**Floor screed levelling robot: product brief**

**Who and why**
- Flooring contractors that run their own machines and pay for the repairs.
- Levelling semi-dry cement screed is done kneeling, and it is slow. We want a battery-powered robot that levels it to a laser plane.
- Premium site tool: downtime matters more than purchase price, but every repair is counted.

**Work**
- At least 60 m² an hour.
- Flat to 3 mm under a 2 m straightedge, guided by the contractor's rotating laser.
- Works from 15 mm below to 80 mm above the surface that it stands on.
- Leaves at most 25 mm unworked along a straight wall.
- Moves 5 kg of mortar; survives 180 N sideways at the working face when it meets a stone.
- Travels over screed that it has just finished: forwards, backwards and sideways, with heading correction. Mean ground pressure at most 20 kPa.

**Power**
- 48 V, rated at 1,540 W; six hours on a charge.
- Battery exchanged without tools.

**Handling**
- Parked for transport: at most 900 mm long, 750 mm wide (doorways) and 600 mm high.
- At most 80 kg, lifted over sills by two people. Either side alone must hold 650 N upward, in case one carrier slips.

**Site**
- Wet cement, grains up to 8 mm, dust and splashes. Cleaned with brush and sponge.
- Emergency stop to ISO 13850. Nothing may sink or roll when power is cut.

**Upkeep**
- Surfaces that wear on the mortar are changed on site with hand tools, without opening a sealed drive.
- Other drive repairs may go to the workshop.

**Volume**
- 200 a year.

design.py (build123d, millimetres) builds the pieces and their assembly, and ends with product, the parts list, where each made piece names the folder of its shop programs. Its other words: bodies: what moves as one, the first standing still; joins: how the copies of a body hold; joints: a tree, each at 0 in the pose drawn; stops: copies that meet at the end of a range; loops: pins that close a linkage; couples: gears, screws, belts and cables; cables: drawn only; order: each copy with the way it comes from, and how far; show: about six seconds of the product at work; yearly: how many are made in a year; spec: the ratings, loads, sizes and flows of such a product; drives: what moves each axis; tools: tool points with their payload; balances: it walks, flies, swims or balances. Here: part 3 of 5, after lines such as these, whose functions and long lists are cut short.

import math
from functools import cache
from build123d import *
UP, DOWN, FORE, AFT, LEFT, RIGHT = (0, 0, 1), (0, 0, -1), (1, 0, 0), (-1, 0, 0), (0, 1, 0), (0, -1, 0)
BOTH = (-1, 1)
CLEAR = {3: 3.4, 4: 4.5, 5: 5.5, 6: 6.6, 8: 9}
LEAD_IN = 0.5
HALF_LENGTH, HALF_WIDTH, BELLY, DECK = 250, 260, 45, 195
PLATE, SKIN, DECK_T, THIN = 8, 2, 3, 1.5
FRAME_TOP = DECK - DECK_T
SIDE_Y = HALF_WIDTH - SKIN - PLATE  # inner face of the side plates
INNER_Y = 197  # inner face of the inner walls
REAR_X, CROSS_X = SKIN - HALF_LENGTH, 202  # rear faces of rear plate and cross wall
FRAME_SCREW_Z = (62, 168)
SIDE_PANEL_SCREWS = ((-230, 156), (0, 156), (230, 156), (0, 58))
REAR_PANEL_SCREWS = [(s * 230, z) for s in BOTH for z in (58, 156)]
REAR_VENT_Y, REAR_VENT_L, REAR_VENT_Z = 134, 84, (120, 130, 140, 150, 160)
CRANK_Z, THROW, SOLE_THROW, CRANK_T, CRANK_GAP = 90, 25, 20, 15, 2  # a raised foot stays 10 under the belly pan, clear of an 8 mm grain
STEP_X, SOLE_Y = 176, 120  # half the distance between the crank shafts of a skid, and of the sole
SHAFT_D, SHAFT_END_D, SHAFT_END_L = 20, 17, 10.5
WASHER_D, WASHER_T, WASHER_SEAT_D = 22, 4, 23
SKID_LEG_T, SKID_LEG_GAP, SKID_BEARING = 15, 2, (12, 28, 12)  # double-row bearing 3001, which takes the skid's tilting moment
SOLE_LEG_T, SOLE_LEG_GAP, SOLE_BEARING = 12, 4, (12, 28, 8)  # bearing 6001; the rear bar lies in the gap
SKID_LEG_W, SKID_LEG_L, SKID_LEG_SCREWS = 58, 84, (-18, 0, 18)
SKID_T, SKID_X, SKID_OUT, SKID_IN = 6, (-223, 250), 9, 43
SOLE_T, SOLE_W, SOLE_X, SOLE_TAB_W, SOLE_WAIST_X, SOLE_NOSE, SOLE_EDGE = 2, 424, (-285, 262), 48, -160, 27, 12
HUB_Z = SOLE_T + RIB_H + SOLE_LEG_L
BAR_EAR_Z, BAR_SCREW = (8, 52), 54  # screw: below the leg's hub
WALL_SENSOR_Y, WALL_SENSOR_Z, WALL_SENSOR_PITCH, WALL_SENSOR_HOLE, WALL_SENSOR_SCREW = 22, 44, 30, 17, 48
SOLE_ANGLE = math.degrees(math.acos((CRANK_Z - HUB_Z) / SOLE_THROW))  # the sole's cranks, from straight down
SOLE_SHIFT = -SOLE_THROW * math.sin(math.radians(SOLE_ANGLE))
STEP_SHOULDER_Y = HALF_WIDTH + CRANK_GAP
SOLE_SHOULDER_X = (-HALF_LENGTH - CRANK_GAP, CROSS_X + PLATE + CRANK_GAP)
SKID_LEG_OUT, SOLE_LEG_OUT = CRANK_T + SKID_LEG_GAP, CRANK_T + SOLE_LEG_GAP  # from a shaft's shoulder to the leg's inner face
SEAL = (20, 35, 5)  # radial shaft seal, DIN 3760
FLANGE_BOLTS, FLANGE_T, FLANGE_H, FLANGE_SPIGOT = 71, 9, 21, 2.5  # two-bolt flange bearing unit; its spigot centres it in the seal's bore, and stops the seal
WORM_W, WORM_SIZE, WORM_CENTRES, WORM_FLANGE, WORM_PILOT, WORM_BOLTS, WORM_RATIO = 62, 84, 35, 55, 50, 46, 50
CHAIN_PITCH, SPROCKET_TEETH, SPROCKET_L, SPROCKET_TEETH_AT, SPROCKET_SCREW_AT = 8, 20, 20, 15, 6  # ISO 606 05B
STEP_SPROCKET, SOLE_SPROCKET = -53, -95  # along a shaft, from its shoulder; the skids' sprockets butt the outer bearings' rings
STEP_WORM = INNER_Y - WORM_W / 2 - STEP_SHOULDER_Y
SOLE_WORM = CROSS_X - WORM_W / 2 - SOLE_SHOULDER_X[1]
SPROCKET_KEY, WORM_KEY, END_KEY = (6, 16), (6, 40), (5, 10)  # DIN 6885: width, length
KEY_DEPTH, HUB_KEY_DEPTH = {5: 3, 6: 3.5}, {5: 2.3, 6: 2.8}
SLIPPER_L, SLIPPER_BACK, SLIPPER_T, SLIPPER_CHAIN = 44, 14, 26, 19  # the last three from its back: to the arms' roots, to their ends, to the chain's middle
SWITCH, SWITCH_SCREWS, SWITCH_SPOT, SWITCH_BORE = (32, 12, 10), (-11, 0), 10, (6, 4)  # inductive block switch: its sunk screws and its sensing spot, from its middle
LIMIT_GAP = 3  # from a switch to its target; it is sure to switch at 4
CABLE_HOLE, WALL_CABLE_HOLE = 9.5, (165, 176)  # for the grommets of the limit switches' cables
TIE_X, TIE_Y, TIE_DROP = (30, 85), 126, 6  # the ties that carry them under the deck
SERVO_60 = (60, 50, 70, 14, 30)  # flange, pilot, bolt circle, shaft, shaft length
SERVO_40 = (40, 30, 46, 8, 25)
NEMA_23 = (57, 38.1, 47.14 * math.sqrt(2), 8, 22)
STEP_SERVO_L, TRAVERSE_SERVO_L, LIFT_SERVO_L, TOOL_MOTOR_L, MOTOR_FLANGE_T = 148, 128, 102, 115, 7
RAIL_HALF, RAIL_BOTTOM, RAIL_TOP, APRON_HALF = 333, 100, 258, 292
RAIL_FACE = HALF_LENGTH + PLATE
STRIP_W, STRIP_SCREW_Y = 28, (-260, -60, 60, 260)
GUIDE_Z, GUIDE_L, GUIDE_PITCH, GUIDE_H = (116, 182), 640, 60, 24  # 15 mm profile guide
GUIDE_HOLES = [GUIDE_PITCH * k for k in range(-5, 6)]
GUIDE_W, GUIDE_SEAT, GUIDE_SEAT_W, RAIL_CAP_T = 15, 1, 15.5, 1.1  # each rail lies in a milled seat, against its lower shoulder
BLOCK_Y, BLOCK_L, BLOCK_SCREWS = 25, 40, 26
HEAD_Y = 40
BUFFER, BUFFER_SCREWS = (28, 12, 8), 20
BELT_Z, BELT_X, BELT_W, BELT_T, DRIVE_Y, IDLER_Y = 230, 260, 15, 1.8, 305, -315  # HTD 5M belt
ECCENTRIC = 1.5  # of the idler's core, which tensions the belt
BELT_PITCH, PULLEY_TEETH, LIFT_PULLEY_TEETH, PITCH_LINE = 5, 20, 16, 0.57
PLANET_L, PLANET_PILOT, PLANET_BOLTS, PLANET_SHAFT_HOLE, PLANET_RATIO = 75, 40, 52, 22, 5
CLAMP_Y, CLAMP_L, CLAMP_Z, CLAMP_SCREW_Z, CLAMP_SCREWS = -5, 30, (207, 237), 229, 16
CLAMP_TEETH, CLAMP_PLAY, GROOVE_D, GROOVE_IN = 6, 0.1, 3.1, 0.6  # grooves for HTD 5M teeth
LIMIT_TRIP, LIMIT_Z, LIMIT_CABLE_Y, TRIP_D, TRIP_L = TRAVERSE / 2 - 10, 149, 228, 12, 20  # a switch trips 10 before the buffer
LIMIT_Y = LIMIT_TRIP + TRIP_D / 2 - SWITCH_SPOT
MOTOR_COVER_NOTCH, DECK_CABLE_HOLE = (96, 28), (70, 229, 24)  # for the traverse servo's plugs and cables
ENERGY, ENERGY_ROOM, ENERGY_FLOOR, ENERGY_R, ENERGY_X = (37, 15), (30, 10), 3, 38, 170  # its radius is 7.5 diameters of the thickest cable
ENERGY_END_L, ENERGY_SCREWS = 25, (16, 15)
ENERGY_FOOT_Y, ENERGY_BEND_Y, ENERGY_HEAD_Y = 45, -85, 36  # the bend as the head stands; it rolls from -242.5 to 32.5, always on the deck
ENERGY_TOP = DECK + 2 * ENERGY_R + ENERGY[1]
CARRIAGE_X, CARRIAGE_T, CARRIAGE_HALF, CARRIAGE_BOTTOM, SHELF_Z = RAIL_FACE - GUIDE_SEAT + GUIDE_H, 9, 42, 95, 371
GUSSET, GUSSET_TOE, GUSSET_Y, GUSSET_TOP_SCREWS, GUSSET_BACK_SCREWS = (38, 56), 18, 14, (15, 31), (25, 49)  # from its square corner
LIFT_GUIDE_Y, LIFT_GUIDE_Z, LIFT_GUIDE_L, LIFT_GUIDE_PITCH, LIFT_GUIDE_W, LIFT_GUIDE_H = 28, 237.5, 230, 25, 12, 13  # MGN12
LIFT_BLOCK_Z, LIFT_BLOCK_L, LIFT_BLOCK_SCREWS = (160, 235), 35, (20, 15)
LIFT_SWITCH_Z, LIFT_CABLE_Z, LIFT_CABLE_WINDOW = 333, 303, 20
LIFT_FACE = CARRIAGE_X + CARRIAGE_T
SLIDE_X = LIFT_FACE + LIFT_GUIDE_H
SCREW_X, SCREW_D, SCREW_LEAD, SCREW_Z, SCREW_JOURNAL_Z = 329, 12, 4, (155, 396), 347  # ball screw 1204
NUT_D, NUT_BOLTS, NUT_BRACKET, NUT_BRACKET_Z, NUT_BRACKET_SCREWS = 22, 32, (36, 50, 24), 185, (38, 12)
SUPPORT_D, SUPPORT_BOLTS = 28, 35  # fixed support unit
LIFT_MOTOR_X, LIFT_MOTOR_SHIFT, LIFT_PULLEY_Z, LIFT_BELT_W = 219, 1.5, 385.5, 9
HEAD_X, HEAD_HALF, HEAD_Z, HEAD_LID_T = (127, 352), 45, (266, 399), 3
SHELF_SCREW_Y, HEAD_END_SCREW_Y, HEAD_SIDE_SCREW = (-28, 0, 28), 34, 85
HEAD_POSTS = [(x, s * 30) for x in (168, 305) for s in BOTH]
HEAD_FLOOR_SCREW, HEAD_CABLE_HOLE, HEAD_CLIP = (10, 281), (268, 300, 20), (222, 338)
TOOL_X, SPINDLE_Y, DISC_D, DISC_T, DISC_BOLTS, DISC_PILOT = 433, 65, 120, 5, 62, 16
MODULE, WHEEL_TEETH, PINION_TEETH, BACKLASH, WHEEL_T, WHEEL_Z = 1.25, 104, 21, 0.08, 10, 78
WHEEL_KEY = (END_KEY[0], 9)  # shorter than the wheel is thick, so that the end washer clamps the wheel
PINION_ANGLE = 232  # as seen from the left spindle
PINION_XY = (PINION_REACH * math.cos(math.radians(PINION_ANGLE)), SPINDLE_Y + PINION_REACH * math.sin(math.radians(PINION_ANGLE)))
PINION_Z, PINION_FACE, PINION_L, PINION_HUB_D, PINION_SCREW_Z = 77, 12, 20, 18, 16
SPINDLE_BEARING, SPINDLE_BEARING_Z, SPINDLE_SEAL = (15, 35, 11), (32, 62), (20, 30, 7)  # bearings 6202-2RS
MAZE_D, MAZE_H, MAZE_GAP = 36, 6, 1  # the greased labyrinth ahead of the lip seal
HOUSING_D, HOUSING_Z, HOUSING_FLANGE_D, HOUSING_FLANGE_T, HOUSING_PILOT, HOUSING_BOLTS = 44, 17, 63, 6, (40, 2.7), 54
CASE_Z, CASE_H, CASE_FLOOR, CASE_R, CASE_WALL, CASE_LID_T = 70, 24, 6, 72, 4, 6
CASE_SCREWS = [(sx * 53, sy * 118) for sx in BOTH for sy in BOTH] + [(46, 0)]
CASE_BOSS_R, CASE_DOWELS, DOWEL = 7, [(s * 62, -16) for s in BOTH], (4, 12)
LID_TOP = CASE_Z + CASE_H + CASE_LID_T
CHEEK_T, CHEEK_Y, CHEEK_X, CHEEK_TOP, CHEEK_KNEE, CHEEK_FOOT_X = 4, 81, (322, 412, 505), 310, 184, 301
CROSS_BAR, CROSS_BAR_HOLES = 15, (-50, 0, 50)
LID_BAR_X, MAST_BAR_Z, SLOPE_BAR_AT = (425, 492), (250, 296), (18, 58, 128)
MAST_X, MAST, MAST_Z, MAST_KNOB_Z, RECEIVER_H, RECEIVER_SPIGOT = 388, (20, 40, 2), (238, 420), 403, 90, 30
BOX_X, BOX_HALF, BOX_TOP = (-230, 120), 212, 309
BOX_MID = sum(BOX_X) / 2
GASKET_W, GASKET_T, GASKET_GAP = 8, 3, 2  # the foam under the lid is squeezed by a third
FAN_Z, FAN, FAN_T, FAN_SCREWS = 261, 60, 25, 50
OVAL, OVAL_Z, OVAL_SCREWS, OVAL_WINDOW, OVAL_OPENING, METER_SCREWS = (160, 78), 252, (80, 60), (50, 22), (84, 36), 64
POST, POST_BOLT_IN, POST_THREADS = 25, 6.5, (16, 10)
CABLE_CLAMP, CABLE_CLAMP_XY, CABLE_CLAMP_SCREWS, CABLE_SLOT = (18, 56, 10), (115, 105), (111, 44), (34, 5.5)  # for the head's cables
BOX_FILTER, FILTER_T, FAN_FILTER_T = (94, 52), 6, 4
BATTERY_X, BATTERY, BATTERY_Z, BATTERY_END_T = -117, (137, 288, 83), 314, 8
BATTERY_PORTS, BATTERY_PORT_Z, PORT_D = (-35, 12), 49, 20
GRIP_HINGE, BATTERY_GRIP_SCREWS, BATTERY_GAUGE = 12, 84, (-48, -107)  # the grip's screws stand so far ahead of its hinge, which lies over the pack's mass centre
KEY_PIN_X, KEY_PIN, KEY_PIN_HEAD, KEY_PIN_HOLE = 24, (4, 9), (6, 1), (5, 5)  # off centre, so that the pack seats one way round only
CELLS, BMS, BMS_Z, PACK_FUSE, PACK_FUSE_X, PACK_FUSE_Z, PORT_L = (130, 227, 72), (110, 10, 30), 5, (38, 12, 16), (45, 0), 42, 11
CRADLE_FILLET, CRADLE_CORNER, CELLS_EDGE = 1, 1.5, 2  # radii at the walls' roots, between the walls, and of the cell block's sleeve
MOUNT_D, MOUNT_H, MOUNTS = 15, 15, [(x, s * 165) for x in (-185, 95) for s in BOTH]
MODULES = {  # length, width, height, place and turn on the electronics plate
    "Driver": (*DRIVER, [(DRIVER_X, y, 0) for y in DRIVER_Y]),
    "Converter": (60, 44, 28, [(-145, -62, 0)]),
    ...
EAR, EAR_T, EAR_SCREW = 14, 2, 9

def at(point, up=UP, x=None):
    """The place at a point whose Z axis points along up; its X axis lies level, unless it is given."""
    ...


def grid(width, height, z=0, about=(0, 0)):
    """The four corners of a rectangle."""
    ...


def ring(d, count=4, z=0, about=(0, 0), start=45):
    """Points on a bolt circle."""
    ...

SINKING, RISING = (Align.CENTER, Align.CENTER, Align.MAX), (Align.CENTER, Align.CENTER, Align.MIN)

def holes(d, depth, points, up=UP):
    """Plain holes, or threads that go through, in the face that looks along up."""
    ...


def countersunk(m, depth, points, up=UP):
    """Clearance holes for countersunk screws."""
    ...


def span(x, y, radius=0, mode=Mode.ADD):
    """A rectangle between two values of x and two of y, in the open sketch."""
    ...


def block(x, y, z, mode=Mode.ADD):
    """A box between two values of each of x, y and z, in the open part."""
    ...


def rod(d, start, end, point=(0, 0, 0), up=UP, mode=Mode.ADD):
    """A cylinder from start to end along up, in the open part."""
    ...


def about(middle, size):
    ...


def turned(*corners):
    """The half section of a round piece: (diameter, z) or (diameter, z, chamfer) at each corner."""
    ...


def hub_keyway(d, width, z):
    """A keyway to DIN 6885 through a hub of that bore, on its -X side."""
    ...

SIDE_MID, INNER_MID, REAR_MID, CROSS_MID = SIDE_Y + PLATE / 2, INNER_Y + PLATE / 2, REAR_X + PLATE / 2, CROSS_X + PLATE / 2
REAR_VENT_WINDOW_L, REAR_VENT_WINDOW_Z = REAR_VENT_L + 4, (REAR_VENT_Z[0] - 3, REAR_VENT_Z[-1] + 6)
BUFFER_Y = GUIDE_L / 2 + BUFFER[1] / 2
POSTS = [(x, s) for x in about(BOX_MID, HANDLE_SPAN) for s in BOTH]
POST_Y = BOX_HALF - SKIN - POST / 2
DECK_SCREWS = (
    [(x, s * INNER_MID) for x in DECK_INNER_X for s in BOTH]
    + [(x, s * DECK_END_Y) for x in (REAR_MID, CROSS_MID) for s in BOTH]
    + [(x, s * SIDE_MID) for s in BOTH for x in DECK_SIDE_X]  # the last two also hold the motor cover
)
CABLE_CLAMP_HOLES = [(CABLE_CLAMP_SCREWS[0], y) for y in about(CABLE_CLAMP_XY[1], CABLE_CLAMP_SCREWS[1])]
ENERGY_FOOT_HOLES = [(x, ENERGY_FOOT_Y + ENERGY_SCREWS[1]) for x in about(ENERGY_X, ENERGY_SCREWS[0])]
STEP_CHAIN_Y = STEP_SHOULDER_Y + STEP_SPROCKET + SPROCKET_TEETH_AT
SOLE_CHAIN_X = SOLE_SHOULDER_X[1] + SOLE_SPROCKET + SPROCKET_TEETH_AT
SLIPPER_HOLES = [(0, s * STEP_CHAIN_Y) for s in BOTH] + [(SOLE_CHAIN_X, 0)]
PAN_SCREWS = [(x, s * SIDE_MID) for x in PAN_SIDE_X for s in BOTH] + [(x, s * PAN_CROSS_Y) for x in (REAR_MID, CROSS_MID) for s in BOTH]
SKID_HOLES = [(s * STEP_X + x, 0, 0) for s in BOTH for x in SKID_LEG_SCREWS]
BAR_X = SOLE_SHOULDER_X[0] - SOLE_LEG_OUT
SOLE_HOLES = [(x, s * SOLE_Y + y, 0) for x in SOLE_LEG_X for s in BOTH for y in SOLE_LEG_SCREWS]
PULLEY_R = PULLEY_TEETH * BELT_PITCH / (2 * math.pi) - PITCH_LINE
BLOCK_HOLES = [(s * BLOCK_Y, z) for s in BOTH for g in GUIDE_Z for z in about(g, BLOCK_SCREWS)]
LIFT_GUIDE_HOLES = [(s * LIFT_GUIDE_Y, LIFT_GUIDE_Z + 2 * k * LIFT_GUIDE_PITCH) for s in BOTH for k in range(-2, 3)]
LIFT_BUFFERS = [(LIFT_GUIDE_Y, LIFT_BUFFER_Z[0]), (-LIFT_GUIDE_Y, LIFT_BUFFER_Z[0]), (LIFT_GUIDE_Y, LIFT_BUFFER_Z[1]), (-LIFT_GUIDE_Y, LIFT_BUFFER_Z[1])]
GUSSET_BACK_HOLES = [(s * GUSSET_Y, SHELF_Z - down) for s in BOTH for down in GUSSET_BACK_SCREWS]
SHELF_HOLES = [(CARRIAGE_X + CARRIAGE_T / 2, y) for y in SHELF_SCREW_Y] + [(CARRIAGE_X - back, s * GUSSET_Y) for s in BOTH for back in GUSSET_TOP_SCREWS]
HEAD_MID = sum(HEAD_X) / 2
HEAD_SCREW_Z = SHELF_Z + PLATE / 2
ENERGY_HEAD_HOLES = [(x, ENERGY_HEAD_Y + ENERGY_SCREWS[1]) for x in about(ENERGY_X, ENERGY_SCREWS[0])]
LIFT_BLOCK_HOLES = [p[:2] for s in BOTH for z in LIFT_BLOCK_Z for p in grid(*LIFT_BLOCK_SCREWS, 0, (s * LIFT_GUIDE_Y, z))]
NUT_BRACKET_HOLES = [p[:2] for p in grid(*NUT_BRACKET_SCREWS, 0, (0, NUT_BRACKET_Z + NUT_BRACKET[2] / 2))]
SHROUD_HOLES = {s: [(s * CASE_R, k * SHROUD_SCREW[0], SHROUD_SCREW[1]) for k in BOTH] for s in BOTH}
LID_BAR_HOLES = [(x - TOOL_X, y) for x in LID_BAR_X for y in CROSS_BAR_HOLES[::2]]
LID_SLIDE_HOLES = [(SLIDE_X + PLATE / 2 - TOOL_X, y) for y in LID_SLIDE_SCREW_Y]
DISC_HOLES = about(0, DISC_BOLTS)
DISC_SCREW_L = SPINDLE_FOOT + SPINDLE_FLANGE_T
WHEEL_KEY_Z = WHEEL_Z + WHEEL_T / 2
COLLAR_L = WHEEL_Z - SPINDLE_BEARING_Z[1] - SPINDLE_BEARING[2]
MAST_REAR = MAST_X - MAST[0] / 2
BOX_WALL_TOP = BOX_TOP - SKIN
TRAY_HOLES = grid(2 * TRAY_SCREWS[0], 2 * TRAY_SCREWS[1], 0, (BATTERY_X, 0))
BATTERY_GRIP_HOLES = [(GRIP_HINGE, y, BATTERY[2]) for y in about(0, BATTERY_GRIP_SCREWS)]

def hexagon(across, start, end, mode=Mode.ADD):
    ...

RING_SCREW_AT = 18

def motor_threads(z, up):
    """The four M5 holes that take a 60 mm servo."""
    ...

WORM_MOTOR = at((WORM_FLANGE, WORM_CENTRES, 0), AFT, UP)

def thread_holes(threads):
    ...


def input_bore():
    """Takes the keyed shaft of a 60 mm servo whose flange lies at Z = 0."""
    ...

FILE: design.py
@cache
def make_rotor(frame, length):
    """A motor's shaft: keyed in the 60 mm frame, with a flat in the smaller ones."""
    size, _, _, shaft, out = frame
    with BuildPart() as part:
        rod(shaft, 30 - length, out)
        rod(size / 2, 40 - length, -15)
        if frame == SERVO_60:
            block((-shaft / 2 - 2, 0), (-2.5, 2.5), (out - 20, out - 2))
        else:
            block((shaft / 2 - 0.5, shaft), (-shaft, shaft), (4, out), Mode.SUBTRACT)
    return part.part


PLANET_THREADS = [(p, UP, 5, 10) for p in ring(PLANET_BOLTS)] + motor_threads(-PLANET_L, DOWN)


@cache
def make_planet_case():
    with BuildPart() as part:
        rod(SERVO_60[0], 16 - PLANET_L, 0)
        block(about(0, SERVO_60[0]), about(0, SERVO_60[0]), (-PLANET_L, 16 - PLANET_L))
        rod(PLANET_PILOT - 0.04, 0, 3)
        rod(17.1, -20, 3, mode=Mode.SUBTRACT)
        rod(40.2, -34.1, -19.9, mode=Mode.SUBTRACT)
        rod(22.1, -PLANET_L, -34, mode=Mode.SUBTRACT)
        rod(SERVO_60[1], -PLANET_L, 3.5 - PLANET_L, mode=Mode.SUBTRACT)
        thread_holes(PLANET_THREADS)
    return part.part


@cache
def make_planet_output():
    with BuildPart() as part:
        rod(40, -34, -20)
        rod(17, -20, 4)
        rod(14, 4, 26)
        block((-9, 0), (-2.5, 2.5), (10, 24))
    return part.part


@cache
def make_planet_input():
    with BuildPart() as part:
        rod(22, 4, PLANET_L - 34.2)
        input_bore()
    return part.part


def pulley(teeth, width, bore, flanges=2):
    """An HTD 5M pulley with two flanges, or with the lower one alone; the belt's edge lies at Z = 0."""
    r = teeth * BELT_PITCH / (2 * math.pi) - PITCH_LINE
    with BuildPart() as part:
        with BuildSketch(Plane.XY.offset(-0.2)):
            Circle(r)
            with PolarLocations(r - GROOVE_IN, teeth, start_angle=180 / teeth):
                Circle(GROOVE_D / 2, mode=Mode.SUBTRACT)
        extrude(amount=width + 0.4)
        rod(2 * r + 5, -1.2, -0.2)
        if flanges == 2:
            rod(2 * r + 5, width + 0.2, width + 1.2)
        rod(bore, -2, width + 2, mode=Mode.SUBTRACT)
    return part.part


@cache
def make_drive_pulley():
    with BuildPart() as part:
        add(pulley(PULLEY_TEETH, BELT_W, 14))
        hub_keyway(14, 5, (-2, BELT_W + 2))
        holes(4, PULLEY_R + 1, [(PULLEY_R + 1, 0, BELT_W / 2)], FORE)
    return part.part


@cache
def make_idler():
    with BuildPart() as part:
        add(pulley(PULLEY_TEETH, BELT_W, 15.1))
        rod(18.1, 1.95, BELT_W - 1.95, mode=Mode.SUBTRACT)
    return part.part


IDLER_CORE, IDLER_SEAT = (RAIL_FACE - BELT_X, BELT_W + 1.5), BELT_W - 4.5


@cache
def make_idler_core():
    """Its screw stands off the axis; a pin spanner turns the core until the belt is tight, and the screw clamps it."""
    off = (0, ECCENTRIC, 0)
    with BuildPart() as part:
        rod(15, *IDLER_CORE)
        rod(18, 2, BELT_W - 2)
        rod(5.3, *IDLER_CORE, off, mode=Mode.SUBTRACT)
        rod(9, IDLER_SEAT, IDLER_CORE[1], off, mode=Mode.SUBTRACT)
        holes(2, 3, [(s * 5.5, -2.5, IDLER_CORE[1]) for s in BOTH])
    return part.part


LIFT_PULLEY_R = LIFT_PULLEY_TEETH * BELT_PITCH / (2 * math.pi) - PITCH_LINE
LIFT_PULLEY_THREAD = [((LIFT_PULLEY_R, 0, LIFT_BELT_W / 2), FORE, 4, LIFT_PULLEY_R - 4)]


@cache
def make_lift_pulley(flanges):
    """The servo's has two flanges, which guide the belt; the ball screw's has only the lower one, so that the belt slides on from above."""
    with BuildPart() as part:
        add(pulley(LIFT_PULLEY_TEETH, LIFT_BELT_W, 8, flanges))
        holes(4, LIFT_PULLEY_R + 1, [(LIFT_PULLEY_R + 1, 0, LIFT_BELT_W / 2)], FORE)
    return part.part


@cache
def make_belt(centres, r, width):
    """A toothed belt, drawn without its teeth."""
    with BuildPart() as part:
        with BuildSketch():
            SlotCenterToCenter(centres, 2 * (r + BELT_T))
            SlotCenterToCenter(centres, 2 * r, mode=Mode.SUBTRACT)
        extrude(amount=width)
    return part.part


GUIDE_15 = (GUIDE_W, 12.5, 34, GUIDE_H, 4.5)  # rail's width and height, block's width, overall height, gap under the block
GUIDE_12 = (LIFT_GUIDE_W, 8, 27, LIFT_GUIDE_H, 3)
GUIDE_BORE, LIFT_GUIDE_BORE = (7.5, 5.3), (6, 3.5)


def rail_section(guide, play=0.0):
    width, height = guide[:2]
    with BuildSketch(Plane.YZ) as section:
        span(about(0, width + 2 * play), (0, height + play))
        with Locations(*[(y, 0.68 * height) for y in about(0, width + 2 * play)]):
            Circle(1.2, mode=Mode.SUBTRACT)
    return section.sketch


@cache
def make_guide_rail(guide, length, pitch, m, bore):
    places = [(k * pitch, 0, guide[1]) for k in range(-int(length / 2 / pitch), int(length / 2 / pitch) + 1)]
    with BuildPart() as part:
        extrude(rail_section(guide), amount=length / 2, both=True)
        holes(CLEAR[m], guide[1], places)
        holes(*bore, places)
    return part.part


BLOCK_THREADS = [((0, y, GUIDE_H), UP, 4, 7) for y in about(0, BLOCK_SCREWS)]
LIFT_BLOCK_THREADS = [(p, UP, 3, 3.5) for p in grid(*LIFT_BLOCK_SCREWS[::-1], LIFT_GUIDE_H)]


@cache
def make_guide_block(guide):
    """With its end caps and wipers."""
    length, threads = (BLOCK_L, BLOCK_THREADS) if guide == GUIDE_15 else (LIFT_BLOCK_L, LIFT_BLOCK_THREADS)
    width, top, gap = guide[2:]
    with BuildPart() as part:
        block(about(0, length - 12), about(0, width), (gap, top))
        block(about(0, length), about(0, width - 1), (gap, top - 0.5))
        extrude(rail_section(guide, 0.04), amount=length, both=True, mode=Mode.SUBTRACT)
        thread_holes(threads)
    return part.part


@cache
def make_buffer():
    with BuildPart() as part:
        with BuildSketch():
            RectangleRounded(*BUFFER[:2], 1)
        extrude(amount=BUFFER[2])
        holes(CLEAR[3], BUFFER[2], [(x, 0, BUFFER[2]) for x in about(0, BUFFER_SCREWS)])
    return part.part


@cache
def make_limit_switch():
    """It senses at a spot near its +X end, away from its sunk screws; its cable leaves at the other end."""
    screws = [(x, 0, SWITCH[2]) for x in SWITCH_SCREWS]
    with BuildPart() as part:
        with BuildSketch():
            RectangleRounded(*SWITCH[:2], 1)
        extrude(amount=SWITCH[2])
        holes(CLEAR[3], SWITCH[2], screws)
        holes(*SWITCH_BORE, screws)
    return part.part


@cache
def make_ball_screw():
    with BuildPart() as part:
        revolve(turned((0, SCREW_Z[0]), (SCREW_D, SCREW_Z[0], 1), (SCREW_D, SCREW_JOURNAL_Z), (8, SCREW_JOURNAL_Z), (8, SCREW_Z[1], LEAD_IN), (0, SCREW_Z[1])), Axis.Z)
        block((3.5, 5), (-4, 4), (LIFT_PULLEY_Z - 1, SCREW_Z[1]), Mode.SUBTRACT)
    return part.part


NUT_FLANGE_T = 8


@cache
def make_ball_nut():
    with BuildPart() as part:
        with BuildSketch():
            Circle(21)
            Rectangle(30, 42, mode=Mode.INTERSECT)
        extrude(amount=NUT_FLANGE_T)
        rod(NUT_D - 0.03, -27, 0)
        rod(SCREW_D + 0.1, -27, NUT_FLANGE_T, mode=Mode.SUBTRACT)
        holes(CLEAR[4], NUT_FLANGE_T, ring(NUT_BOLTS, 4, NUT_FLANGE_T))
    return part.part


SUPPORT_T, SUPPORT_OUT = 9, 3


@cache
def make_support_unit():
    with BuildPart() as part:
        with BuildSketch():
            RectangleRounded(35, 35, 3)
        extrude(amount=-SUPPORT_T)
        rod(SUPPORT_D - 0.04, -23, 3)
        rod(14.1, -23, 3, mode=Mode.SUBTRACT)
        rod(18.1, -18.05, -3.95, mode=Mode.SUBTRACT)
        holes(CLEAR[3], SUPPORT_T, ring(SUPPORT_BOLTS))
    return part.part


@cache
def make_support_ring():
    """The inner rings of the paired bearings with their collars; a lock nut clamps them against the screw's shoulder."""
    foot = SCREW_JOURNAL_Z - SHELF_Z
    with BuildPart() as part:
        revolve(turned((8, foot), (14, foot), (14, -18), (18, -18), (18, -4), (14, -4), (14, SUPPORT_OUT), (8, SUPPORT_OUT)), Axis.Z)
    return part.part


HEAD_POST_L = HEAD_Z[1] - SHELF_Z - PLATE


@cache
def make_head_post():
    with BuildPart() as part:
        hexagon(7, 0, HEAD_POST_L)
        rod(4, -6, 0)
        holes(4, 9, [(0, 0, HEAD_POST_L)])
    return part.part


RECEIVER_THREAD = [((MAST[2] + 0.1 - MAST[0] / 2, 0, MAST_KNOB_Z - MAST_Z[1]), AFT, 4, 10)]


@cache
def make_receiver():
    """A laser receiver with a window in its front and in both sides."""
    depth, width, wall = MAST
    with BuildPart() as part:
        with BuildSketch():
            RectangleRounded(depth, width, 1.5)
        extrude(amount=RECEIVER_H)
        block(about(0, depth - 2 * wall - 0.2), about(0, width - 2 * wall - 0.2), (-RECEIVER_SPIGOT, 0))
        block((depth / 2 - 1, depth / 2), (-14, 14), (8, RECEIVER_H - 8), Mode.SUBTRACT)
        for s in BOTH:
            block((-3, 6), (s * (width / 2 - 1), s * width / 2), (8, RECEIVER_H - 8), Mode.SUBTRACT)
        rod(9, 0, 1.5, (-depth / 2, 0, 59), AFT)
        thread_holes(RECEIVER_THREAD)
    return part.part


KNOB_THREAD = 10


@cache
def make_knob():
    """A knurled thumb screw M4, DIN 464."""
    with BuildPart() as part:
        revolve(turned((0, -KNOB_THREAD), (4, -KNOB_THREAD, 0.4), (4, 0), (8, 0), (8, 6), (16, 6), (16, 9.5, 0.5), (0, 9.5)), Axis.Z)
    return part.part


WALL_SENSOR_THREADS = [((x, 0, 0), UP, 3, 8) for x in about(0, 2 * WALL_SENSOR_SCREW)]


@cache
def make_wall_sensor():
    """An ultrasonic sensor: its eye, and two angled plugs for supply and bus."""
    with BuildPart() as part:
        block(about(0, 2 * WALL_SENSOR_SCREW + 10), (-12, 12), (-12, 0))
        for k in (-1, 0, 1):
            rod(16 if k > 0 else 13, 0, 8 if k > 0 else 14, (k * WALL_SENSOR_PITCH, 0, 0))
        thread_holes(WALL_SENSOR_THREADS)
    return part.part


FAN_THREADS = [(p, UP, 4, 10) for p in grid(FAN_SCREWS, FAN_SCREWS)]


@cache
def make_fan():
    with BuildPart() as part:
        with BuildSketch():
            RectangleRounded(FAN, FAN, 4)
            Circle(FAN / 2 - 1.5, mode=Mode.SUBTRACT)
        extrude(amount=-FAN_T)
        rod(26, -FAN_T, -2)
        with Locations((0, 0, -FAN_T / 2)), PolarLocations(19, 7):
            Box(17, 1.2, 18, rotation=(40, 0, 0))
        block(about(0, FAN - 2), (-1.5, 1.5), (-FAN_T, 2 - FAN_T))
        thread_holes(FAN_THREADS)
    return part.part


@cache
def make_fan_filter():
    """A frame with a mat in it, between the fan and its grille."""
    with BuildPart() as part:
        with BuildSketch():
            RectangleRounded(FAN, FAN, 4)
        extrude(amount=FAN_FILTER_T)
        holes(FAN - 3, 1, [(0, 0, FAN_FILTER_T)])
        holes(CLEAR[4], FAN_FILTER_T, grid(FAN_SCREWS, FAN_SCREWS, FAN_FILTER_T))
    return part.part

@cache
def make_lid_gasket():
    """Foam strip inside the lid, at its free thickness: over the wall's top and front edges, along the deck, and over the cable clamp."""
    rear, front, foot = BOX_X[0], BOX_X[1] - SKIN, DECK - GASKET_T + GASKET_GAP
    clamp, inside = foot + CABLE_CLAMP[2], about(0, 2 * (BOX_HALF - GASKET_W))
    with BuildPart() as part:
        with BuildSketch(Plane.XZ) as side:
            span((rear, front), (foot, BOX_WALL_TOP))
            fillet(side.vertices().group_by(Axis.X)[-1].sort_by(Axis.Y)[-1], SKIN)
            span((rear, front - GASKET_T), (foot, BOX_WALL_TOP - GASKET_T), mode=Mode.SUBTRACT)
        extrude(amount=BOX_HALF, both=True)
        fillet(part.edges().filter_by(Axis.Z).group_by(Axis.X)[0], 2 * SKIN)
        block((rear + GASKET_W, front), inside, (clamp + GASKET_W, BOX_WALL_TOP), Mode.SUBTRACT)
        block((rear, front), about(CABLE_CLAMP_XY[1], CABLE_CLAMP[1]), (foot, clamp), Mode.SUBTRACT)
        for x, s in POSTS:
            block(about(x, POST), about(s * POST_Y, POST), (DECK, BOX_WALL_TOP), Mode.SUBTRACT)
    return part.part


PANEL_THREADS = [((x, 0, 0), UP, 3, 7) for x in about(0, METER_SCREWS)]


@cache
def make_panel_unit(depth, lever):
    """What sits behind an oval panel: the charge meter, or the main switch with its rocker."""
    with BuildPart() as part:
        block(about(0, METER_SCREWS + 10), (-15, 15), (-depth, 0))
        with BuildSketch():
            RectangleRounded(OVAL_WINDOW[0] - 0.6, OVAL_WINDOW[1] - 0.6, 3)
        extrude(amount=SKIN + 1)
        if lever:
            block((-14, 2), (-7, 7), (SKIN, SKIN + 6))
        thread_holes(PANEL_THREADS)
    return part.part


@cache
def make_panel_head(d, head, height, neck, behind):
    """A push button, antenna, socket or plug with a threaded barrel that points to -Z."""
    with BuildPart() as part:
        rod(d, -behind, 0)
        if neck:
            rod(d + 7, 0, 5)
            rod(d - 4, 5, neck)
        rod(head, neck, height)
        fillet(part.edges().group_by(Axis.Z)[-1], min(head / 5, (height - neck) / 2))
    return part.part


@cache
def make_contact_block(depth):
    """Screws on a 22 mm push button from behind the panel."""
    with BuildPart() as part:
        block((-15, 15), (-15, 15), (-depth, 0))
        rod(22, -14, 0, mode=Mode.SUBTRACT)
    return part.part


@cache
def make_mount():
    with BuildPart() as part:
        rod(MOUNT_D, 0, MOUNT_H)
        rod(4, -10, 0)
        holes(4, 7, [(0, 0, MOUNT_H)])
    return part.part


@cache
def make_grommet(hole, sheet):
    with BuildPart() as part:
        revolve(turned((hole - 4, -1.5), (hole + 4, -1.5), (hole + 4, 0), (hole, 0), (hole, sheet), (hole + 4, sheet), (hole + 4, sheet + 1.5), (hole - 4, sheet + 1.5)), Axis.Z)
    return part.part


@cache
def make_servo_grommet():
    """Split; it closes round the traverse servo's two cables, and snaps into the deck."""
    hole = DECK_CABLE_HOLE[2]
    with BuildPart() as part:
        revolve(turned((0, -1.5), (hole - 1, -1.5), (hole + 1.2, 0), (hole, 0), (hole, DECK_T), (hole + 4, DECK_T), (hole + 4, DECK_T + 1.5), (0, DECK_T + 1.5)), Axis.Z)
        block((-7, 7), about(0, CABLE_SLOT[1]), (-2, 2 * DECK_T), Mode.SUBTRACT)
    return part.part


@cache
def make_cable_bush():
    """A rubber bush that is pushed into a plate up to its collar; it is drawn as squeezed."""
    with BuildPart() as part:
        rod(CABLE_HOLE, -PLATE, 0)
        rod(CABLE_HOLE + 4, 0, 1.5)
        rod(CABLE_HOLE - 4, -PLATE, 1.5, mode=Mode.SUBTRACT)
    return part.part


@cache
def make_energy_chain_end():
    """A bracket with a comb that the cables are tied to; the links leave it toward -Y."""
    with BuildPart() as part:
        block(about(0, ENERGY[0]), (0, ENERGY_END_L), (0, ENERGY[1]))
        block(about(0, ENERGY_ROOM[0]), (0, ENERGY_END_L), (ENERGY_FLOOR, ENERGY_FLOOR + ENERGY_ROOM[1]), Mode.SUBTRACT)
        block(about(0, ENERGY_ROOM[0]), (6, ENERGY_END_L), (ENERGY_FLOOR, ENERGY[1]), Mode.SUBTRACT)
        countersunk(4, ENERGY_FLOOR, [(x, ENERGY_SCREWS[1], ENERGY_FLOOR) for x in about(0, ENERGY_SCREWS[0])])
    return part.part


@cache
def make_energy_chain_bend():
    """The six links that lie in the chain's bend, as one; the links of the two straight runs are left out"""
    outside = ENERGY_R + ENERGY[1] / 2
    with BuildPart() as part:
        Cylinder(outside, ENERGY[0])
        Cylinder(outside - ENERGY[1], ENERGY[0], mode=Mode.SUBTRACT)
        with BuildSketch():
            Circle(outside - ENERGY_FLOOR)
            Circle(outside - ENERGY_FLOOR - ENERGY_ROOM[1], mode=Mode.SUBTRACT)
            with PolarLocations(ENERGY_R, 12, start_angle=15):
                Rectangle(2 * ENERGY[1], 10)
        extrude(amount=ENERGY_ROOM[0] / 2, both=True, mode=Mode.SUBTRACT)
        split(bisect_by=Plane.YZ, keep=Keep.BOTTOM)
    return part.part


@cache
def make_tie_mount():
    """A self-adhesive base with its cable tie; the lead runs along X."""
    with BuildPart() as part:
        block(about(0, 19), about(0, 19), (0, 2))
        block(about(0, 4), about(0, 7), (0, TIE_DROP + 3))
        rod(3.6, -3, 3, (0, 0, TIE_DROP), FORE, Mode.SUBTRACT)
    return part.part


@cache
def make_cable_clamp():
    """Presses the head's six cables on the deck, and fills the notch in the control box's front."""
    length, width, height = CABLE_CLAMP
    with BuildPart() as part:
        with BuildSketch():
            RectangleRounded(length, width, 2)
        extrude(amount=height)
        block(about(0, length), about(0, CABLE_SLOT[0]), (0, CABLE_SLOT[1]), Mode.SUBTRACT)
        holes(CLEAR[4], height, [(x - CABLE_CLAMP_XY[0], y - CABLE_CLAMP_XY[1], height) for x, y in CABLE_CLAMP_HOLES])
    return part.part


CLIP_T = 1.5


@cache
def make_cable_clip():
    """A cushioned P-clip for three cables side by side."""
    with BuildPart() as part:
        block((-23, 5), (-6, 6), (0, CLIP_T))
        block((-23, -4), (-6, 6), (0, 8))
        block((-21.5, -5), (-6, 6), (CLIP_T, 8 - CLIP_T), Mode.SUBTRACT)
        holes(CLEAR[4], CLIP_T, [(0, 0, CLIP_T)])
    return part.part


PLUG_Z = (16, 32, 46, 58)  # a driver's plugs: motor, encoder, supply, bus


@cache
def make_module(name):
    """A cased electric unit with two mounting ears."""
    length, width, height = MODULES[name][:3]
    with BuildPart() as part:
        with BuildSketch():
            RectangleRounded(length + 2 * EAR, min(width, 20), 3)
        extrude(amount=EAR_T)
        if name == "Contactor":
            rod(width, 0, height - 8)
            for y in (-9, 9):
                rod(8, 0, height, (0, y, 0))
        else:
            block(about(0, length), about(0, width), (0, height))
        if name == "Driver":
            for z in PLUG_Z:
                block((-length / 2 - 4, 0), (-11, 11), about(z, 9))
            for k in range(-4, 5):
                block(about(10 * k, 5), (width / 2 - 6, width / 2), (6, height), Mode.SUBTRACT)
        holes(CLEAR[4], EAR_T, [(s * (length / 2 + EAR_SCREW), 0, EAR_T) for s in BOTH])
    return part.part


@cache
def make_cells():
    """65 cells 21700 in holders, in 12 rows of six and five, welded 13 in series and 5 in parallel; insulating board and a shrunk sleeve cover them."""
    with BuildPart() as part:
        with BuildSketch():
            RectangleRounded(*CELLS[:2], 3)
        extrude(amount=CELLS[2])
        fillet(part.faces().filter_by(Plane.XY).edges(), CELLS_EDGE)
    return part.part


@cache
def make_key_pin():
    """Its flush head is shut in between the tray and the lid."""
    (d, length), (head, head_t) = KEY_PIN, KEY_PIN_HEAD
    with BuildPart() as part:
        revolve(turned((0, 0), (head, 0), (d, head_t), (d, length - 3), (1, length), (0, length)), Axis.Z)
    return part.part


@cache
def make_slab(size, radius=1):
    with BuildPart() as part:
        with BuildSketch():
            RectangleRounded(*size[:2], radius)
        extrude(amount=size[2])
    return part.part


GRIP_T = 1.5


@cache
def make_battery_grip():
    """A chest handle with its bail folded down."""
    with BuildPart() as part:
        with BuildSketch():
            RectangleRounded(44, BATTERY_GRIP_SCREWS + 14, 6)
        extrude(amount=GRIP_T)
        with BuildLine() as bail:
            FilletPolyline((-GRIP_HINGE, -33, 4), (28, -33, 4), (28, 33, 4), (-GRIP_HINGE, 33, 4), radius=9)
        with BuildSketch(Plane(origin=(-GRIP_HINGE, -33, 4), z_dir=FORE)):
            Circle(3)
        sweep(path=bail.wire())
        block(about(-GRIP_HINGE, 12), (-37, 37), (0, 8))
        holes(CLEAR[4], GRIP_T, [(0, y, GRIP_T) for y in about(0, BATTERY_GRIP_SCREWS)])
    return part.part


@cache
def make_foot():
    with BuildPart() as part:
        Cone(4.2, 5, 3, align=SINKING)
    return part.part


# ---------------------------------------------------------------- Where each copy stands


def on(places, points, up=UP):
    """Places at these points of each of the given places."""
    return [place * at(p, up) for place in places for p in points]


def along(places, z):
    return on(places, [(0, 0, z)])


def key_places(places, d, width, z):
    return [place * at((KEY_DEPTH[width] - d / 2, 0, z), AFT, UP) for place in places]


def lengthwise(y):
    """For a plate that stands along the robot, from y toward the right."""
    return at((0, y, 0), RIGHT)


def crosswise(x, y=0):
    """For a plate that stands across the robot, from x forward."""
    return at((x, y, 0), FORE)


# Eight cranks: right rear and front, left rear and front, then front and rear of the sole's driven and of its idle shaft
PIN_WAY = (0, -math.sin(math.radians(SOLE_ANGLE)), -math.cos(math.radians(SOLE_ANGLE)))
STEP_CRANKS = [at((k * STEP_X, s * STEP_SHOULDER_Y, CRANK_Z), (0, s, 0), UP) for s in BOTH for k in BOTH]
SOLE_CRANKS = [at((x, y, CRANK_Z), way, PIN_WAY) for y in (SOLE_Y, -SOLE_Y) for x, way in zip(SOLE_SHOULDER_X[::-1], (FORE, AFT))]
CRANKS = STEP_CRANKS + SOLE_CRANKS
SKID_LEGS, SOLE_LEGS = (
    [at((c * Pos(throw, 0, out)).position, tuple(c.z_axis.direction)) for c in cranks]
    for cranks, throw, out in ((STEP_CRANKS, THROW, SKID_LEG_OUT), (SOLE_CRANKS, SOLE_THROW, SOLE_LEG_OUT))
)
SPROCKETS = along(STEP_CRANKS, STEP_SPROCKET) + along(SOLE_CRANKS[::2], SOLE_SPROCKET)
WORM_WHEELS = along(STEP_CRANKS[::2], STEP_WORM) + along(SOLE_CRANKS[:1], SOLE_WORM)
WORMS = [at(w.position, up, x) for w, up, x in zip(WORM_WHEELS, (RIGHT, RIGHT, AFT), (FORE, FORE, RIGHT))]
STEP_SERVOS = [w * WORM_MOTOR for w in WORMS]
RINGS = (
    [at((k * STEP_X, s * SIDE_Y, CRANK_Z), (0, -s, 0), UP) for s in BOTH for k in BOTH]
    + [at((STEP_X, s * INNER_Y, CRANK_Z), (0, -s, 0), UP) for s in BOTH]
    + [at((REAR_X + PLATE, y, CRANK_Z), FORE, UP) for y in (SOLE_Y, -SOLE_Y)]
    + [at((CROSS_X, -SOLE_Y, CRANK_Z), AFT, UP)]
)
FLANGES = [ring_place * Rot(0, 0, 90 * (k in (7, 8))) for k, ring_place in enumerate(RINGS, 1)]  # the rear ones lie flat, under the vents
SKIDS = [Pos(0, s * (STEP_SHOULDER_Y + SKID_LEG_OUT + SKID_LEG_T / 2), CRANK_Z + THROW - SKID_LEG_L - SKID_T) for s in BOTH]
SOLE, REAR_BAR = Pos(0, SOLE_SHIFT, 0), Pos(BAR_X, SOLE_SHIFT, 0)
WALL_SENSOR = REAR_BAR * at((SKIN, WALL_SENSOR_Y, WALL_SENSOR_Z), AFT)
PAN_Z = BELLY - THIN

HEAD = Pos(0, HEAD_Y, 0)
PLANET = at((HALF_LENGTH, DRIVE_Y, BELT_Z), FORE)
TRAVERSE_SERVO = PLANET * Pos(0, 0, -PLANET_L) * Rot(0, 0, 90)
DRIVE_PULLEY, IDLER = (at((BELT_X, y, BELT_Z), FORE) for y in (DRIVE_Y, IDLER_Y))
GUIDES = [at((RAIL_FACE - GUIDE_SEAT, 0, z), FORE) for z in GUIDE_Z]
CARRIAGE, SLIDE, CLAMP = crosswise(CARRIAGE_X, HEAD_Y), crosswise(SLIDE_X, HEAD_Y), crosswise(BELT_X - 1, HEAD_Y + CLAMP_Y)
BUFFERS = [at((RAIL_FACE, s * BUFFER_Y, z), FORE, UP) for s in BOTH for z in GUIDE_Z] + [HEAD * at((LIFT_FACE, y, z), FORE) for y, z in LIFT_BUFFERS]
SWITCHES = [at((RAIL_FACE, s * LIMIT_Y, LIMIT_Z), FORE, (0, s, 0)) for s in BOTH] + [HEAD * at((LIFT_FACE, 0, LIFT_SWITCH_Z), FORE, UP)]
ENERGY_ENDS = [Pos(ENERGY_X, ENERGY_FOOT_Y, DECK), HEAD * Pos(ENERGY_X, ENERGY_HEAD_Y, ENERGY_TOP) * Rot(0, 180, 0)]
LIFT_SERVO, SUPPORT = HEAD * Pos(LIFT_MOTOR_X, 0, SHELF_Z) * Rot(0, 0, -90), HEAD * Pos(SCREW_X, 0, SHELF_Z)
LIFT_PULLEYS = along([LIFT_SERVO, SUPPORT], LIFT_PULLEY_Z - SHELF_Z)
BALL_NUT = HEAD * Pos(SCREW_X, 0, NUT_BRACKET_Z + NUT_BRACKET[2])
HEAD_SHELLS = [HEAD * Pos(HEAD_MID, 0, 0) * Rot(0, 0, turn) for turn in (0, 180)]

TOOL = HEAD * Pos(TOOL_X, 0, 0)
HOUSINGS = [TOOL * Pos(0, s * SPINDLE_Y, 0) for s in (1, -1)]
SPINDLES = [HOUSINGS[0], HOUSINGS[1] * Rot(0, 0, 180 / WHEEL_TEETH)]
PINION_TURN = PINION_ANGLE + 180 + (PINION_ANGLE * WHEEL_TEETH / 360 % 1 + 0.5) * 360 / PINION_TEETH
PINION = TOOL * Pos(*PINION_XY, PINION_Z) * Rot(0, 0, PINION_TURN)
TOOL_MOTOR = TOOL * Pos(*PINION_XY, LID_TOP) * Rot(0, 180, 0)
SPINDLE_BEARINGS = on(HOUSINGS, [(0, 0, z) for z in SPINDLE_BEARING_Z])
CABLE_CLIPS = [HEAD * at((MAST_REAR - CROSS_BAR, CROSS_BAR_HOLES[2], MAST_BAR_Z[0]), AFT), HEAD * at((HEAD_CLIP[0], HEAD_HALF, HEAD_CLIP[1]), LEFT)]

OVALS = [at((BOX_MID, s * BOX_HALF, OVAL_Z), (0, s, 0)) for s in BOTH]
PACK, TRAY = Pos(BATTERY_X, 0, BATTERY_Z), Pos(BATTERY_X, 0, BOX_TOP)
PORTS = [PACK * at((x, s * BATTERY[1] / 2, BATTERY_PORT_Z), (0, s, 0)) for s in BOTH for x in BATTERY_PORTS]
CLINCH_NUTS = {  # by the sheet that they are pressed into
    "Box wall-1": on(OVALS, grid(*OVAL_SCREWS, -SKIN), DOWN),
    "Box lid-1": [at((x, y, BOX_WALL_TOP), DOWN) for x, y, _ in TRAY_HOLES],
    "Battery hood-1": on([PACK], [(x, y, z - THIN) for x, y, z in BATTERY_GRIP_HOLES], DOWN),
    "Deck-1": [at((*p, FRAME_TOP), DOWN) for p in MOUNTS + CABLE_CLAMP_HOLES + ENERGY_FOOT_HOLES],
    "Head floor-1": on([HEAD], [(*p, ENERGY_TOP + SKIN) for p in ENERGY_HEAD_HOLES]),
    "Left head shell-1": on(CABLE_CLIPS[1:], [(0, 0, -SKIN)], DOWN),
    "Rear bar-1": on([REAR_BAR], [(SKIN, s * SOLE_Y, HUB_Z - BAR_SCREW) for s in BOTH], FORE),
}

PLACES = {
    # Chassis
    "Side plate": [lengthwise(-SIDE_Y), lengthwise(SIDE_Y + PLATE)],
    "Inner wall": [lengthwise(-INNER_Y), lengthwise(INNER_Y + PLATE)],
    "Rear plate": [crosswise(REAR_X)],
    "Cross wall": [crosswise(CROSS_X)],
    "Rail plate": [crosswise(HALF_LENGTH)],
    "Deck": [Pos(0, 0, FRAME_TOP)],
    "Belly pan": [Pos(0, 0, PAN_Z)],
    "Side panel": [lengthwise(SKIN - HALF_WIDTH), lengthwise(HALF_WIDTH)],
    "Rear panel": [crosswise(-HALF_LENGTH)],
    "Chassis filter": [at((REAR_X, s * REAR_VENT_Y, sum(REAR_VENT_WINDOW_Z) / 2), FORE) for s in BOTH],
    "Wall screw": [at((CROSS_MID, s * (INNER_Y + PLATE), z), (0, s, 0)) for s in BOTH for z in FRAME_SCREW_Z],
    "Rear screw": [at((REAR_X, s * INNER_MID, z), AFT) for s in BOTH for z in FRAME_SCREW_Z],
    "Side screw": [at((REAR_MID, s * (SIDE_Y + PLATE), z), (0, s, 0)) for s in BOTH for z in FRAME_SCREW_Z],
    "Front screw": [at((RAIL_FACE, s * y, z), FORE) for s in BOTH for y in (INNER_MID, SIDE_MID) for z in FRAME_SCREW_Z],
    "Deck screw": [Pos(*p, DECK) for p in DECK_SCREWS[:-2]] + [Pos(*p, DECK + THIN) for p in DECK_SCREWS[-2:]],
    "Pan screw": [at((*p, PAN_Z), DOWN) for p in PAN_SCREWS],
    "Skin screw": [at((x, s * HALF_WIDTH, z), (0, s, 0)) for s in BOTH for x, z in SIDE_PANEL_SCREWS] + [at((-HALF_LENGTH, *p), AFT) for p in REAR_PANEL_SCREWS],
    # Step drives
    "Worm reducer": WORMS,
    "Worm wheel": WORM_WHEELS,
    "Worm": STEP_SERVOS,
    "Step servo": STEP_SERVOS,
    "Step servo shaft": STEP_SERVOS,
    "Servo screw": on(STEP_SERVOS + [TRAVERSE_SERVO], ring(SERVO_60[2], 4, -MOTOR_FLANGE_T), DOWN),
    "Reducer screw": [at((x, s * (INNER_Y + PLATE), z), (0, s, 0)) for s in BOTH for x, z, _ in grid(WORM_BOLTS, WORM_BOLTS, 0, (-STEP_X, CRANK_Z))],
    "Flush reducer screw": on([crosswise(CROSS_X)], grid(WORM_BOLTS, WORM_BOLTS, PLATE, (SOLE_Y, CRANK_Z))) + on([PLANET], ring(PLANET_BOLTS, 4, PLATE)),
    "Flange bearing": FLANGES,
    "Flange bearing ring": RINGS,
    "Flange screw": on(FLANGES, [(x, 0, FLANGE_T) for x in about(0, FLANGE_BOLTS)]),
    "Ring set screw": on(RINGS, [(14, 0, RING_SCREW_AT)], FORE),
    "Shaft seal": along(RINGS[:4] + RINGS[6:], -FLANGE_SPIGOT - SEAL[2]),
    "Driven shaft": STEP_CRANKS[::2],
    "Idle shaft": STEP_CRANKS[1::2],
    "Long shaft": SOLE_CRANKS[::2],
    "Sprocket": SPROCKETS,
    "Sprocket key": key_places(SPROCKETS, SHAFT_D, SPROCKET_KEY[0], SPROCKET_L / 2),
    "Sprocket set screw": on(SPROCKETS, [(KEY_DEPTH[6] - SHAFT_D / 2 - SPROCKET_KEY[0] - 8, 0, SPROCKET_SCREW_AT)], AFT),
    "Worm key": key_places(WORM_WHEELS, SHAFT_D, WORM_KEY[0], 0),
    "Step chain": [at((0, s * STEP_CHAIN_Y, CRANK_Z), RIGHT) for s in BOTH],
    "Sole chain": [at((SOLE_CHAIN_X, 0, CRANK_Z), FORE)],
    "Chain slipper": [at((0, s * (STEP_CHAIN_Y - SLIPPER_CHAIN), 0), (0, s, 0)) for s in BOTH] + [crosswise(SOLE_CHAIN_X - SLIPPER_CHAIN)],
    "Slipper screw": [Pos(*p, DECK) for p in SLIPPER_HOLES],
    "Limit switch": SWITCHES,
    "Switch grommet": [at((RAIL_FACE, s * LIMIT_CABLE_Y, LIMIT_Z), FORE) for s in BOTH] + [at((WALL_CABLE_HOLE[0], s * (INNER_Y + PLATE), WALL_CABLE_HOLE[1]), (0, s, 0)) for s in BOTH],
    "Tie mount": [at((x, s * TIE_Y, FRAME_TOP), DOWN) for x in TIE_X for s in BOTH],
    "Switch screw": on(SWITCHES, [(x, 0, SWITCH[2] - SWITCH_BORE[1]) for x in SWITCH_SCREWS]),
    # Cranks and feet
    "Crank disc": STEP_CRANKS,
    "Crank arm": SOLE_CRANKS,
    "Skid pin": on(STEP_CRANKS, [(THROW, 0, CRANK_T)]),
    "Sole pin": on(SOLE_CRANKS, [(SOLE_THROW, 0, CRANK_T)]),
    "End key": key_places(CRANKS, SHAFT_END_D, END_KEY[0], SHAFT_END_L / 2),
    "End washer": along(CRANKS, CRANK_T - WASHER_T) + along(SPINDLES, WHEEL_Z + WHEEL_T),
    "End screw": along(CRANKS, CRANK_T) + along(SPINDLES, WHEEL_Z + WHEEL_T + WASHER_T),
    "Skid leg": SKID_LEGS,
    "Sole leg": SOLE_LEGS,
    **dict.fromkeys(("Skid bearing", "Skid bearing ring"), along(SKID_LEGS, SKID_LEG_T - SKID_BEARING[2])),
    **dict.fromkeys(("Sole bearing", "Sole bearing ring"), along(SOLE_LEGS, SOLE_LEG_T - SOLE_BEARING[2])),
    "Hub screw": along(SKID_LEGS, SKID_LEG_T) + along(SOLE_LEGS, SOLE_LEG_T),
    "Right skid": SKIDS[:1],
    "Left skid": SKIDS[1:],
    "Skid screw": on(SKIDS, SKID_HOLES, DOWN),
    "Sole": [SOLE],
    "Sole rib": on([SOLE], [(0, s * SOLE_Y, SOLE_T) for s in BOTH]),
    "Sole screw": on([SOLE * Pos(0, 0, SOLE_T)], SOLE_HOLES, DOWN),
    "Rear bar": [REAR_BAR],
    "Rear bar screw": on([REAR_BAR], [(-SOLE_LEG_T, s * SOLE_Y, HUB_Z - BAR_SCREW) for s in BOTH], AFT),
    "Wall sensor": [WALL_SENSOR],
    "Wall sensor screw": on([WALL_SENSOR], [(x, 0, SKIN) for x in about(0, 2 * WALL_SENSOR_SCREW)]),
    # Traverse
    "Guide rail": GUIDES,
    "Guide screw": on(GUIDES, [(y, 0, GUIDE_15[1] - GUIDE_BORE[1]) for y in GUIDE_HOLES]),
    "Rail cap": on(GUIDES, [(y, 0, GUIDE_15[1] - RAIL_CAP_T) for y in GUIDE_HOLES]),
    "Guide block": on(GUIDES, [(HEAD_Y + s * BLOCK_Y, 0, 0) for s in BOTH]),
    "Buffer": BUFFERS,
    "Buffer screw": on(BUFFERS, [(x, 0, BUFFER[2]) for x in about(0, BUFFER_SCREWS)]),
    "Planetary reducer": [PLANET],
    "Planet carrier": [PLANET],
    "Sun shaft": [TRAVERSE_SERVO],
    "Traverse servo": [TRAVERSE_SERVO],
    "Traverse servo shaft": [TRAVERSE_SERVO],
    "Drive pulley": [DRIVE_PULLEY],
    "Pulley set screw": on([DRIVE_PULLEY], [(13, 0, BELT_W / 2)], FORE) + on(LIFT_PULLEYS, [(9.5, 0, LIFT_BELT_W / 2)], FORE),
    "Idler": [IDLER],
    "Idler core": [IDLER],
    "Idler screw": on([IDLER], [(0, ECCENTRIC, IDLER_SEAT)]),
    "Traverse belt": [at((BELT_X, (DRIVE_Y + IDLER_Y) / 2, BELT_Z), FORE)],
    "Belt clamp": [CLAMP],
    "Clamp screw": on([CLAMP], [(y, CLAMP_SCREW_Z, 0) for y in about(0, CLAMP_SCREWS)], DOWN),
    **dict.fromkeys(("Right cover strip", "Left cover strip"), [Pos(HALF_LENGTH, 0, RAIL_TOP)]),
    "Strip screw": [Pos(HALF_LENGTH + PLATE / 2, y, RAIL_TOP + THIN) for y in STRIP_SCREW_Y],
    "Motor cover": [Pos()],
    "Energy chain end": ENERGY_ENDS,
    "Energy chain bend": [at((ENERGY_X, ENERGY_BEND_Y, (DECK + ENERGY_TOP) / 2), FORE)],
    "Energy chain screw": on(ENERGY_ENDS, [(x, ENERGY_SCREWS[1], ENERGY_FLOOR) for x in about(0, ENERGY_SCREWS[0])]),
    # Head
    "Carriage": [CARRIAGE],
    "Carriage screw": on([CARRIAGE], [(*p, CARRIAGE_T) for p in BLOCK_HOLES]),
    "Gusset": [HEAD * at((CARRIAGE_X, s * GUSSET_Y + PLATE / 2, SHELF_Z), RIGHT) for s in BOTH],
    "Gusset screw": on([CARRIAGE], [(*p, CARRIAGE_T) for p in GUSSET_BACK_HOLES]),
    "Trip screw": [HEAD * at((RAIL_FACE + SWITCH[2] + LIMIT_GAP + TRIP_L, 0, LIMIT_Z), FORE)],
    "Trip nut": on([CARRIAGE], [(0, LIMIT_Z, 0)], DOWN),
    "Lift rail": [HEAD * at((LIFT_FACE, s * LIFT_GUIDE_Y, LIFT_GUIDE_Z), FORE, UP) for s in BOTH],
    "Lift rail screw": on([CARRIAGE], [(*p, CARRIAGE_T + GUIDE_12[1] - LIFT_GUIDE_BORE[1]) for p in LIFT_GUIDE_HOLES]),
    "Lift block": [HEAD * at((LIFT_FACE, s * LIFT_GUIDE_Y, z), FORE, UP) for z in LIFT_BLOCK_Z for s in BOTH],
    "Slide plate": [SLIDE],
    "Slide screw": on([SLIDE], [(*p, PLATE) for p in LIFT_BLOCK_HOLES]),
    "Nut bracket": [HEAD * Pos(SCREW_X, 0, NUT_BRACKET_Z)],
    "Bracket screw": on([SLIDE], [(*p, 0) for p in NUT_BRACKET_HOLES], DOWN),
    "Ball screw": [HEAD * Pos(SCREW_X, 0, 0)],
    "Ball nut": [BALL_NUT],
    "Ball nut screw": on([BALL_NUT], ring(NUT_BOLTS, 4, NUT_FLANGE_T)),
    "Support unit": [SUPPORT],
    "Support ring": [SUPPORT],
    "Support nut": along([SUPPORT], SUPPORT_OUT),
    "Support screw": on([SUPPORT], ring(SUPPORT_BOLTS, 4, -SUPPORT_T), DOWN),
    "Shelf": [HEAD * Pos(0, 0, SHELF_Z)],
    "Shelf screw": on([HEAD], [(*p, SHELF_Z + PLATE) for p in SHELF_HOLES]),
    "Lift servo": [LIFT_SERVO],
    "Lift servo shaft": [LIFT_SERVO],
    "Lift servo screw": on([LIFT_SERVO], ring(SERVO_40[2], 2, -MOTOR_FLANGE_T), DOWN),
    "Lift servo nut": on([LIFT_SERVO], ring(SERVO_40[2], 2, PLATE)),
    "Lift pulley": LIFT_PULLEYS[:1],
    "Driven lift pulley": LIFT_PULLEYS[1:],
    "Lift belt": [HEAD * Pos((LIFT_MOTOR_X + SCREW_X) / 2, 0, LIFT_PULLEY_Z)],
    "Head floor": [HEAD],
    "Head floor screw": on([HEAD], [(CARRIAGE_X - SKIN, s * HEAD_FLOOR_SCREW[0], HEAD_FLOOR_SCREW[1]) for s in BOTH], AFT),
    "Right head shell": HEAD_SHELLS[:1],
    "Left head shell": HEAD_SHELLS[1:],
    "Head shell screw": on(HEAD_SHELLS, [(HEAD_X[0] - HEAD_MID, k * HEAD_END_SCREW_Y, HEAD_SCREW_Z) for k in BOTH], AFT) + on(HEAD_SHELLS, [(HEAD_SIDE_SCREW, -HEAD_HALF, HEAD_SCREW_Z)], RIGHT),
    "Head grommet": on([HEAD], [(HEAD_CABLE_HOLE[0], HEAD_HALF - SKIN, HEAD_CABLE_HOLE[1])], LEFT),
    "Head post": on([HEAD], [(*p, SHELF_Z + PLATE) for p in HEAD_POSTS]),
    "Head lid": [HEAD * Pos(0, 0, HEAD_Z[1])],
    "Head lid screw": on([HEAD], [(*p, HEAD_Z[1] + HEAD_LID_T) for p in HEAD_POSTS]),
    # Tool
    "Gear case": along([TOOL], CASE_Z),
    "Gear lid": along([TOOL], CASE_Z + CASE_H),
    "Case screw": on([TOOL], [(*p, LID_TOP) for p in CASE_SCREWS]),
    "Case dowel": on([TOOL], [(*p, LID_TOP - DOWEL[1]) for p in CASE_DOWELS]),

    "Lid screw": on([TOOL], [(*p, CASE_Z + CASE_H) for p in LID_BAR_HOLES + LID_SLIDE_HOLES], DOWN),
    "Spindle housing": HOUSINGS,
    "Housing screw": on(HOUSINGS, ring(HOUSING_BOLTS, 4, CASE_Z - HOUSING_FLANGE_T), DOWN),
    "Spindle seal": along(HOUSINGS, HOUSING_Z + MAZE_H + 1),
    "Spindle bearing": SPINDLE_BEARINGS,
    "Spindle bearing ring": SPINDLE_BEARINGS,
    "Outer spacer": along(HOUSINGS, SPINDLE_BEARING_Z[0] + SPINDLE_BEARING[2]),
    "Inner spacer": along(HOUSINGS, SPINDLE_BEARING_Z[0] + SPINDLE_BEARING[2]),
    "Wheel collar": along(HOUSINGS, WHEEL_Z - COLLAR_L),
    "Spindle": SPINDLES,
    "Gear wheel": along(SPINDLES, WHEEL_Z),
    "Spindle key": key_places(SPINDLES, SPINDLE_BEARING[0], WHEEL_KEY[0], WHEEL_KEY_Z),
    "Disc": SPINDLES,
    "Left paddle": along(SPINDLES[:1], DISC_T),
    "Right paddle": along(SPINDLES[1:], DISC_T),
    "Disc screw": on(SPINDLES, [(x, 0, DISC_SCREW_L) for x in DISC_HOLES]),
    "Tool shroud": [TOOL],
    "Shroud screw": [TOOL * at((x + s * THIN, y, z), (s, 0, 0)) for s in BOTH for x, y, z in SHROUD_HOLES[s]],
    "Pinion": [PINION],
    "Pinion set screw": on([PINION], [(8.5, 0, PINION_SCREW_Z)], FORE),
    "Tool motor": [TOOL_MOTOR],
    "Tool motor shaft": [PINION * Pos(0, 0, LID_TOP - PINION_Z) * Rot(180, 0, 0)],
    "Tool motor screw": on([TOOL_MOTOR], ring(NEMA_23[2], 4, -MOTOR_FLANGE_T), DOWN),
    "Cheek": [lengthwise(HEAD_Y - CHEEK_Y), lengthwise(HEAD_Y + CHEEK_Y + CHEEK_T)],
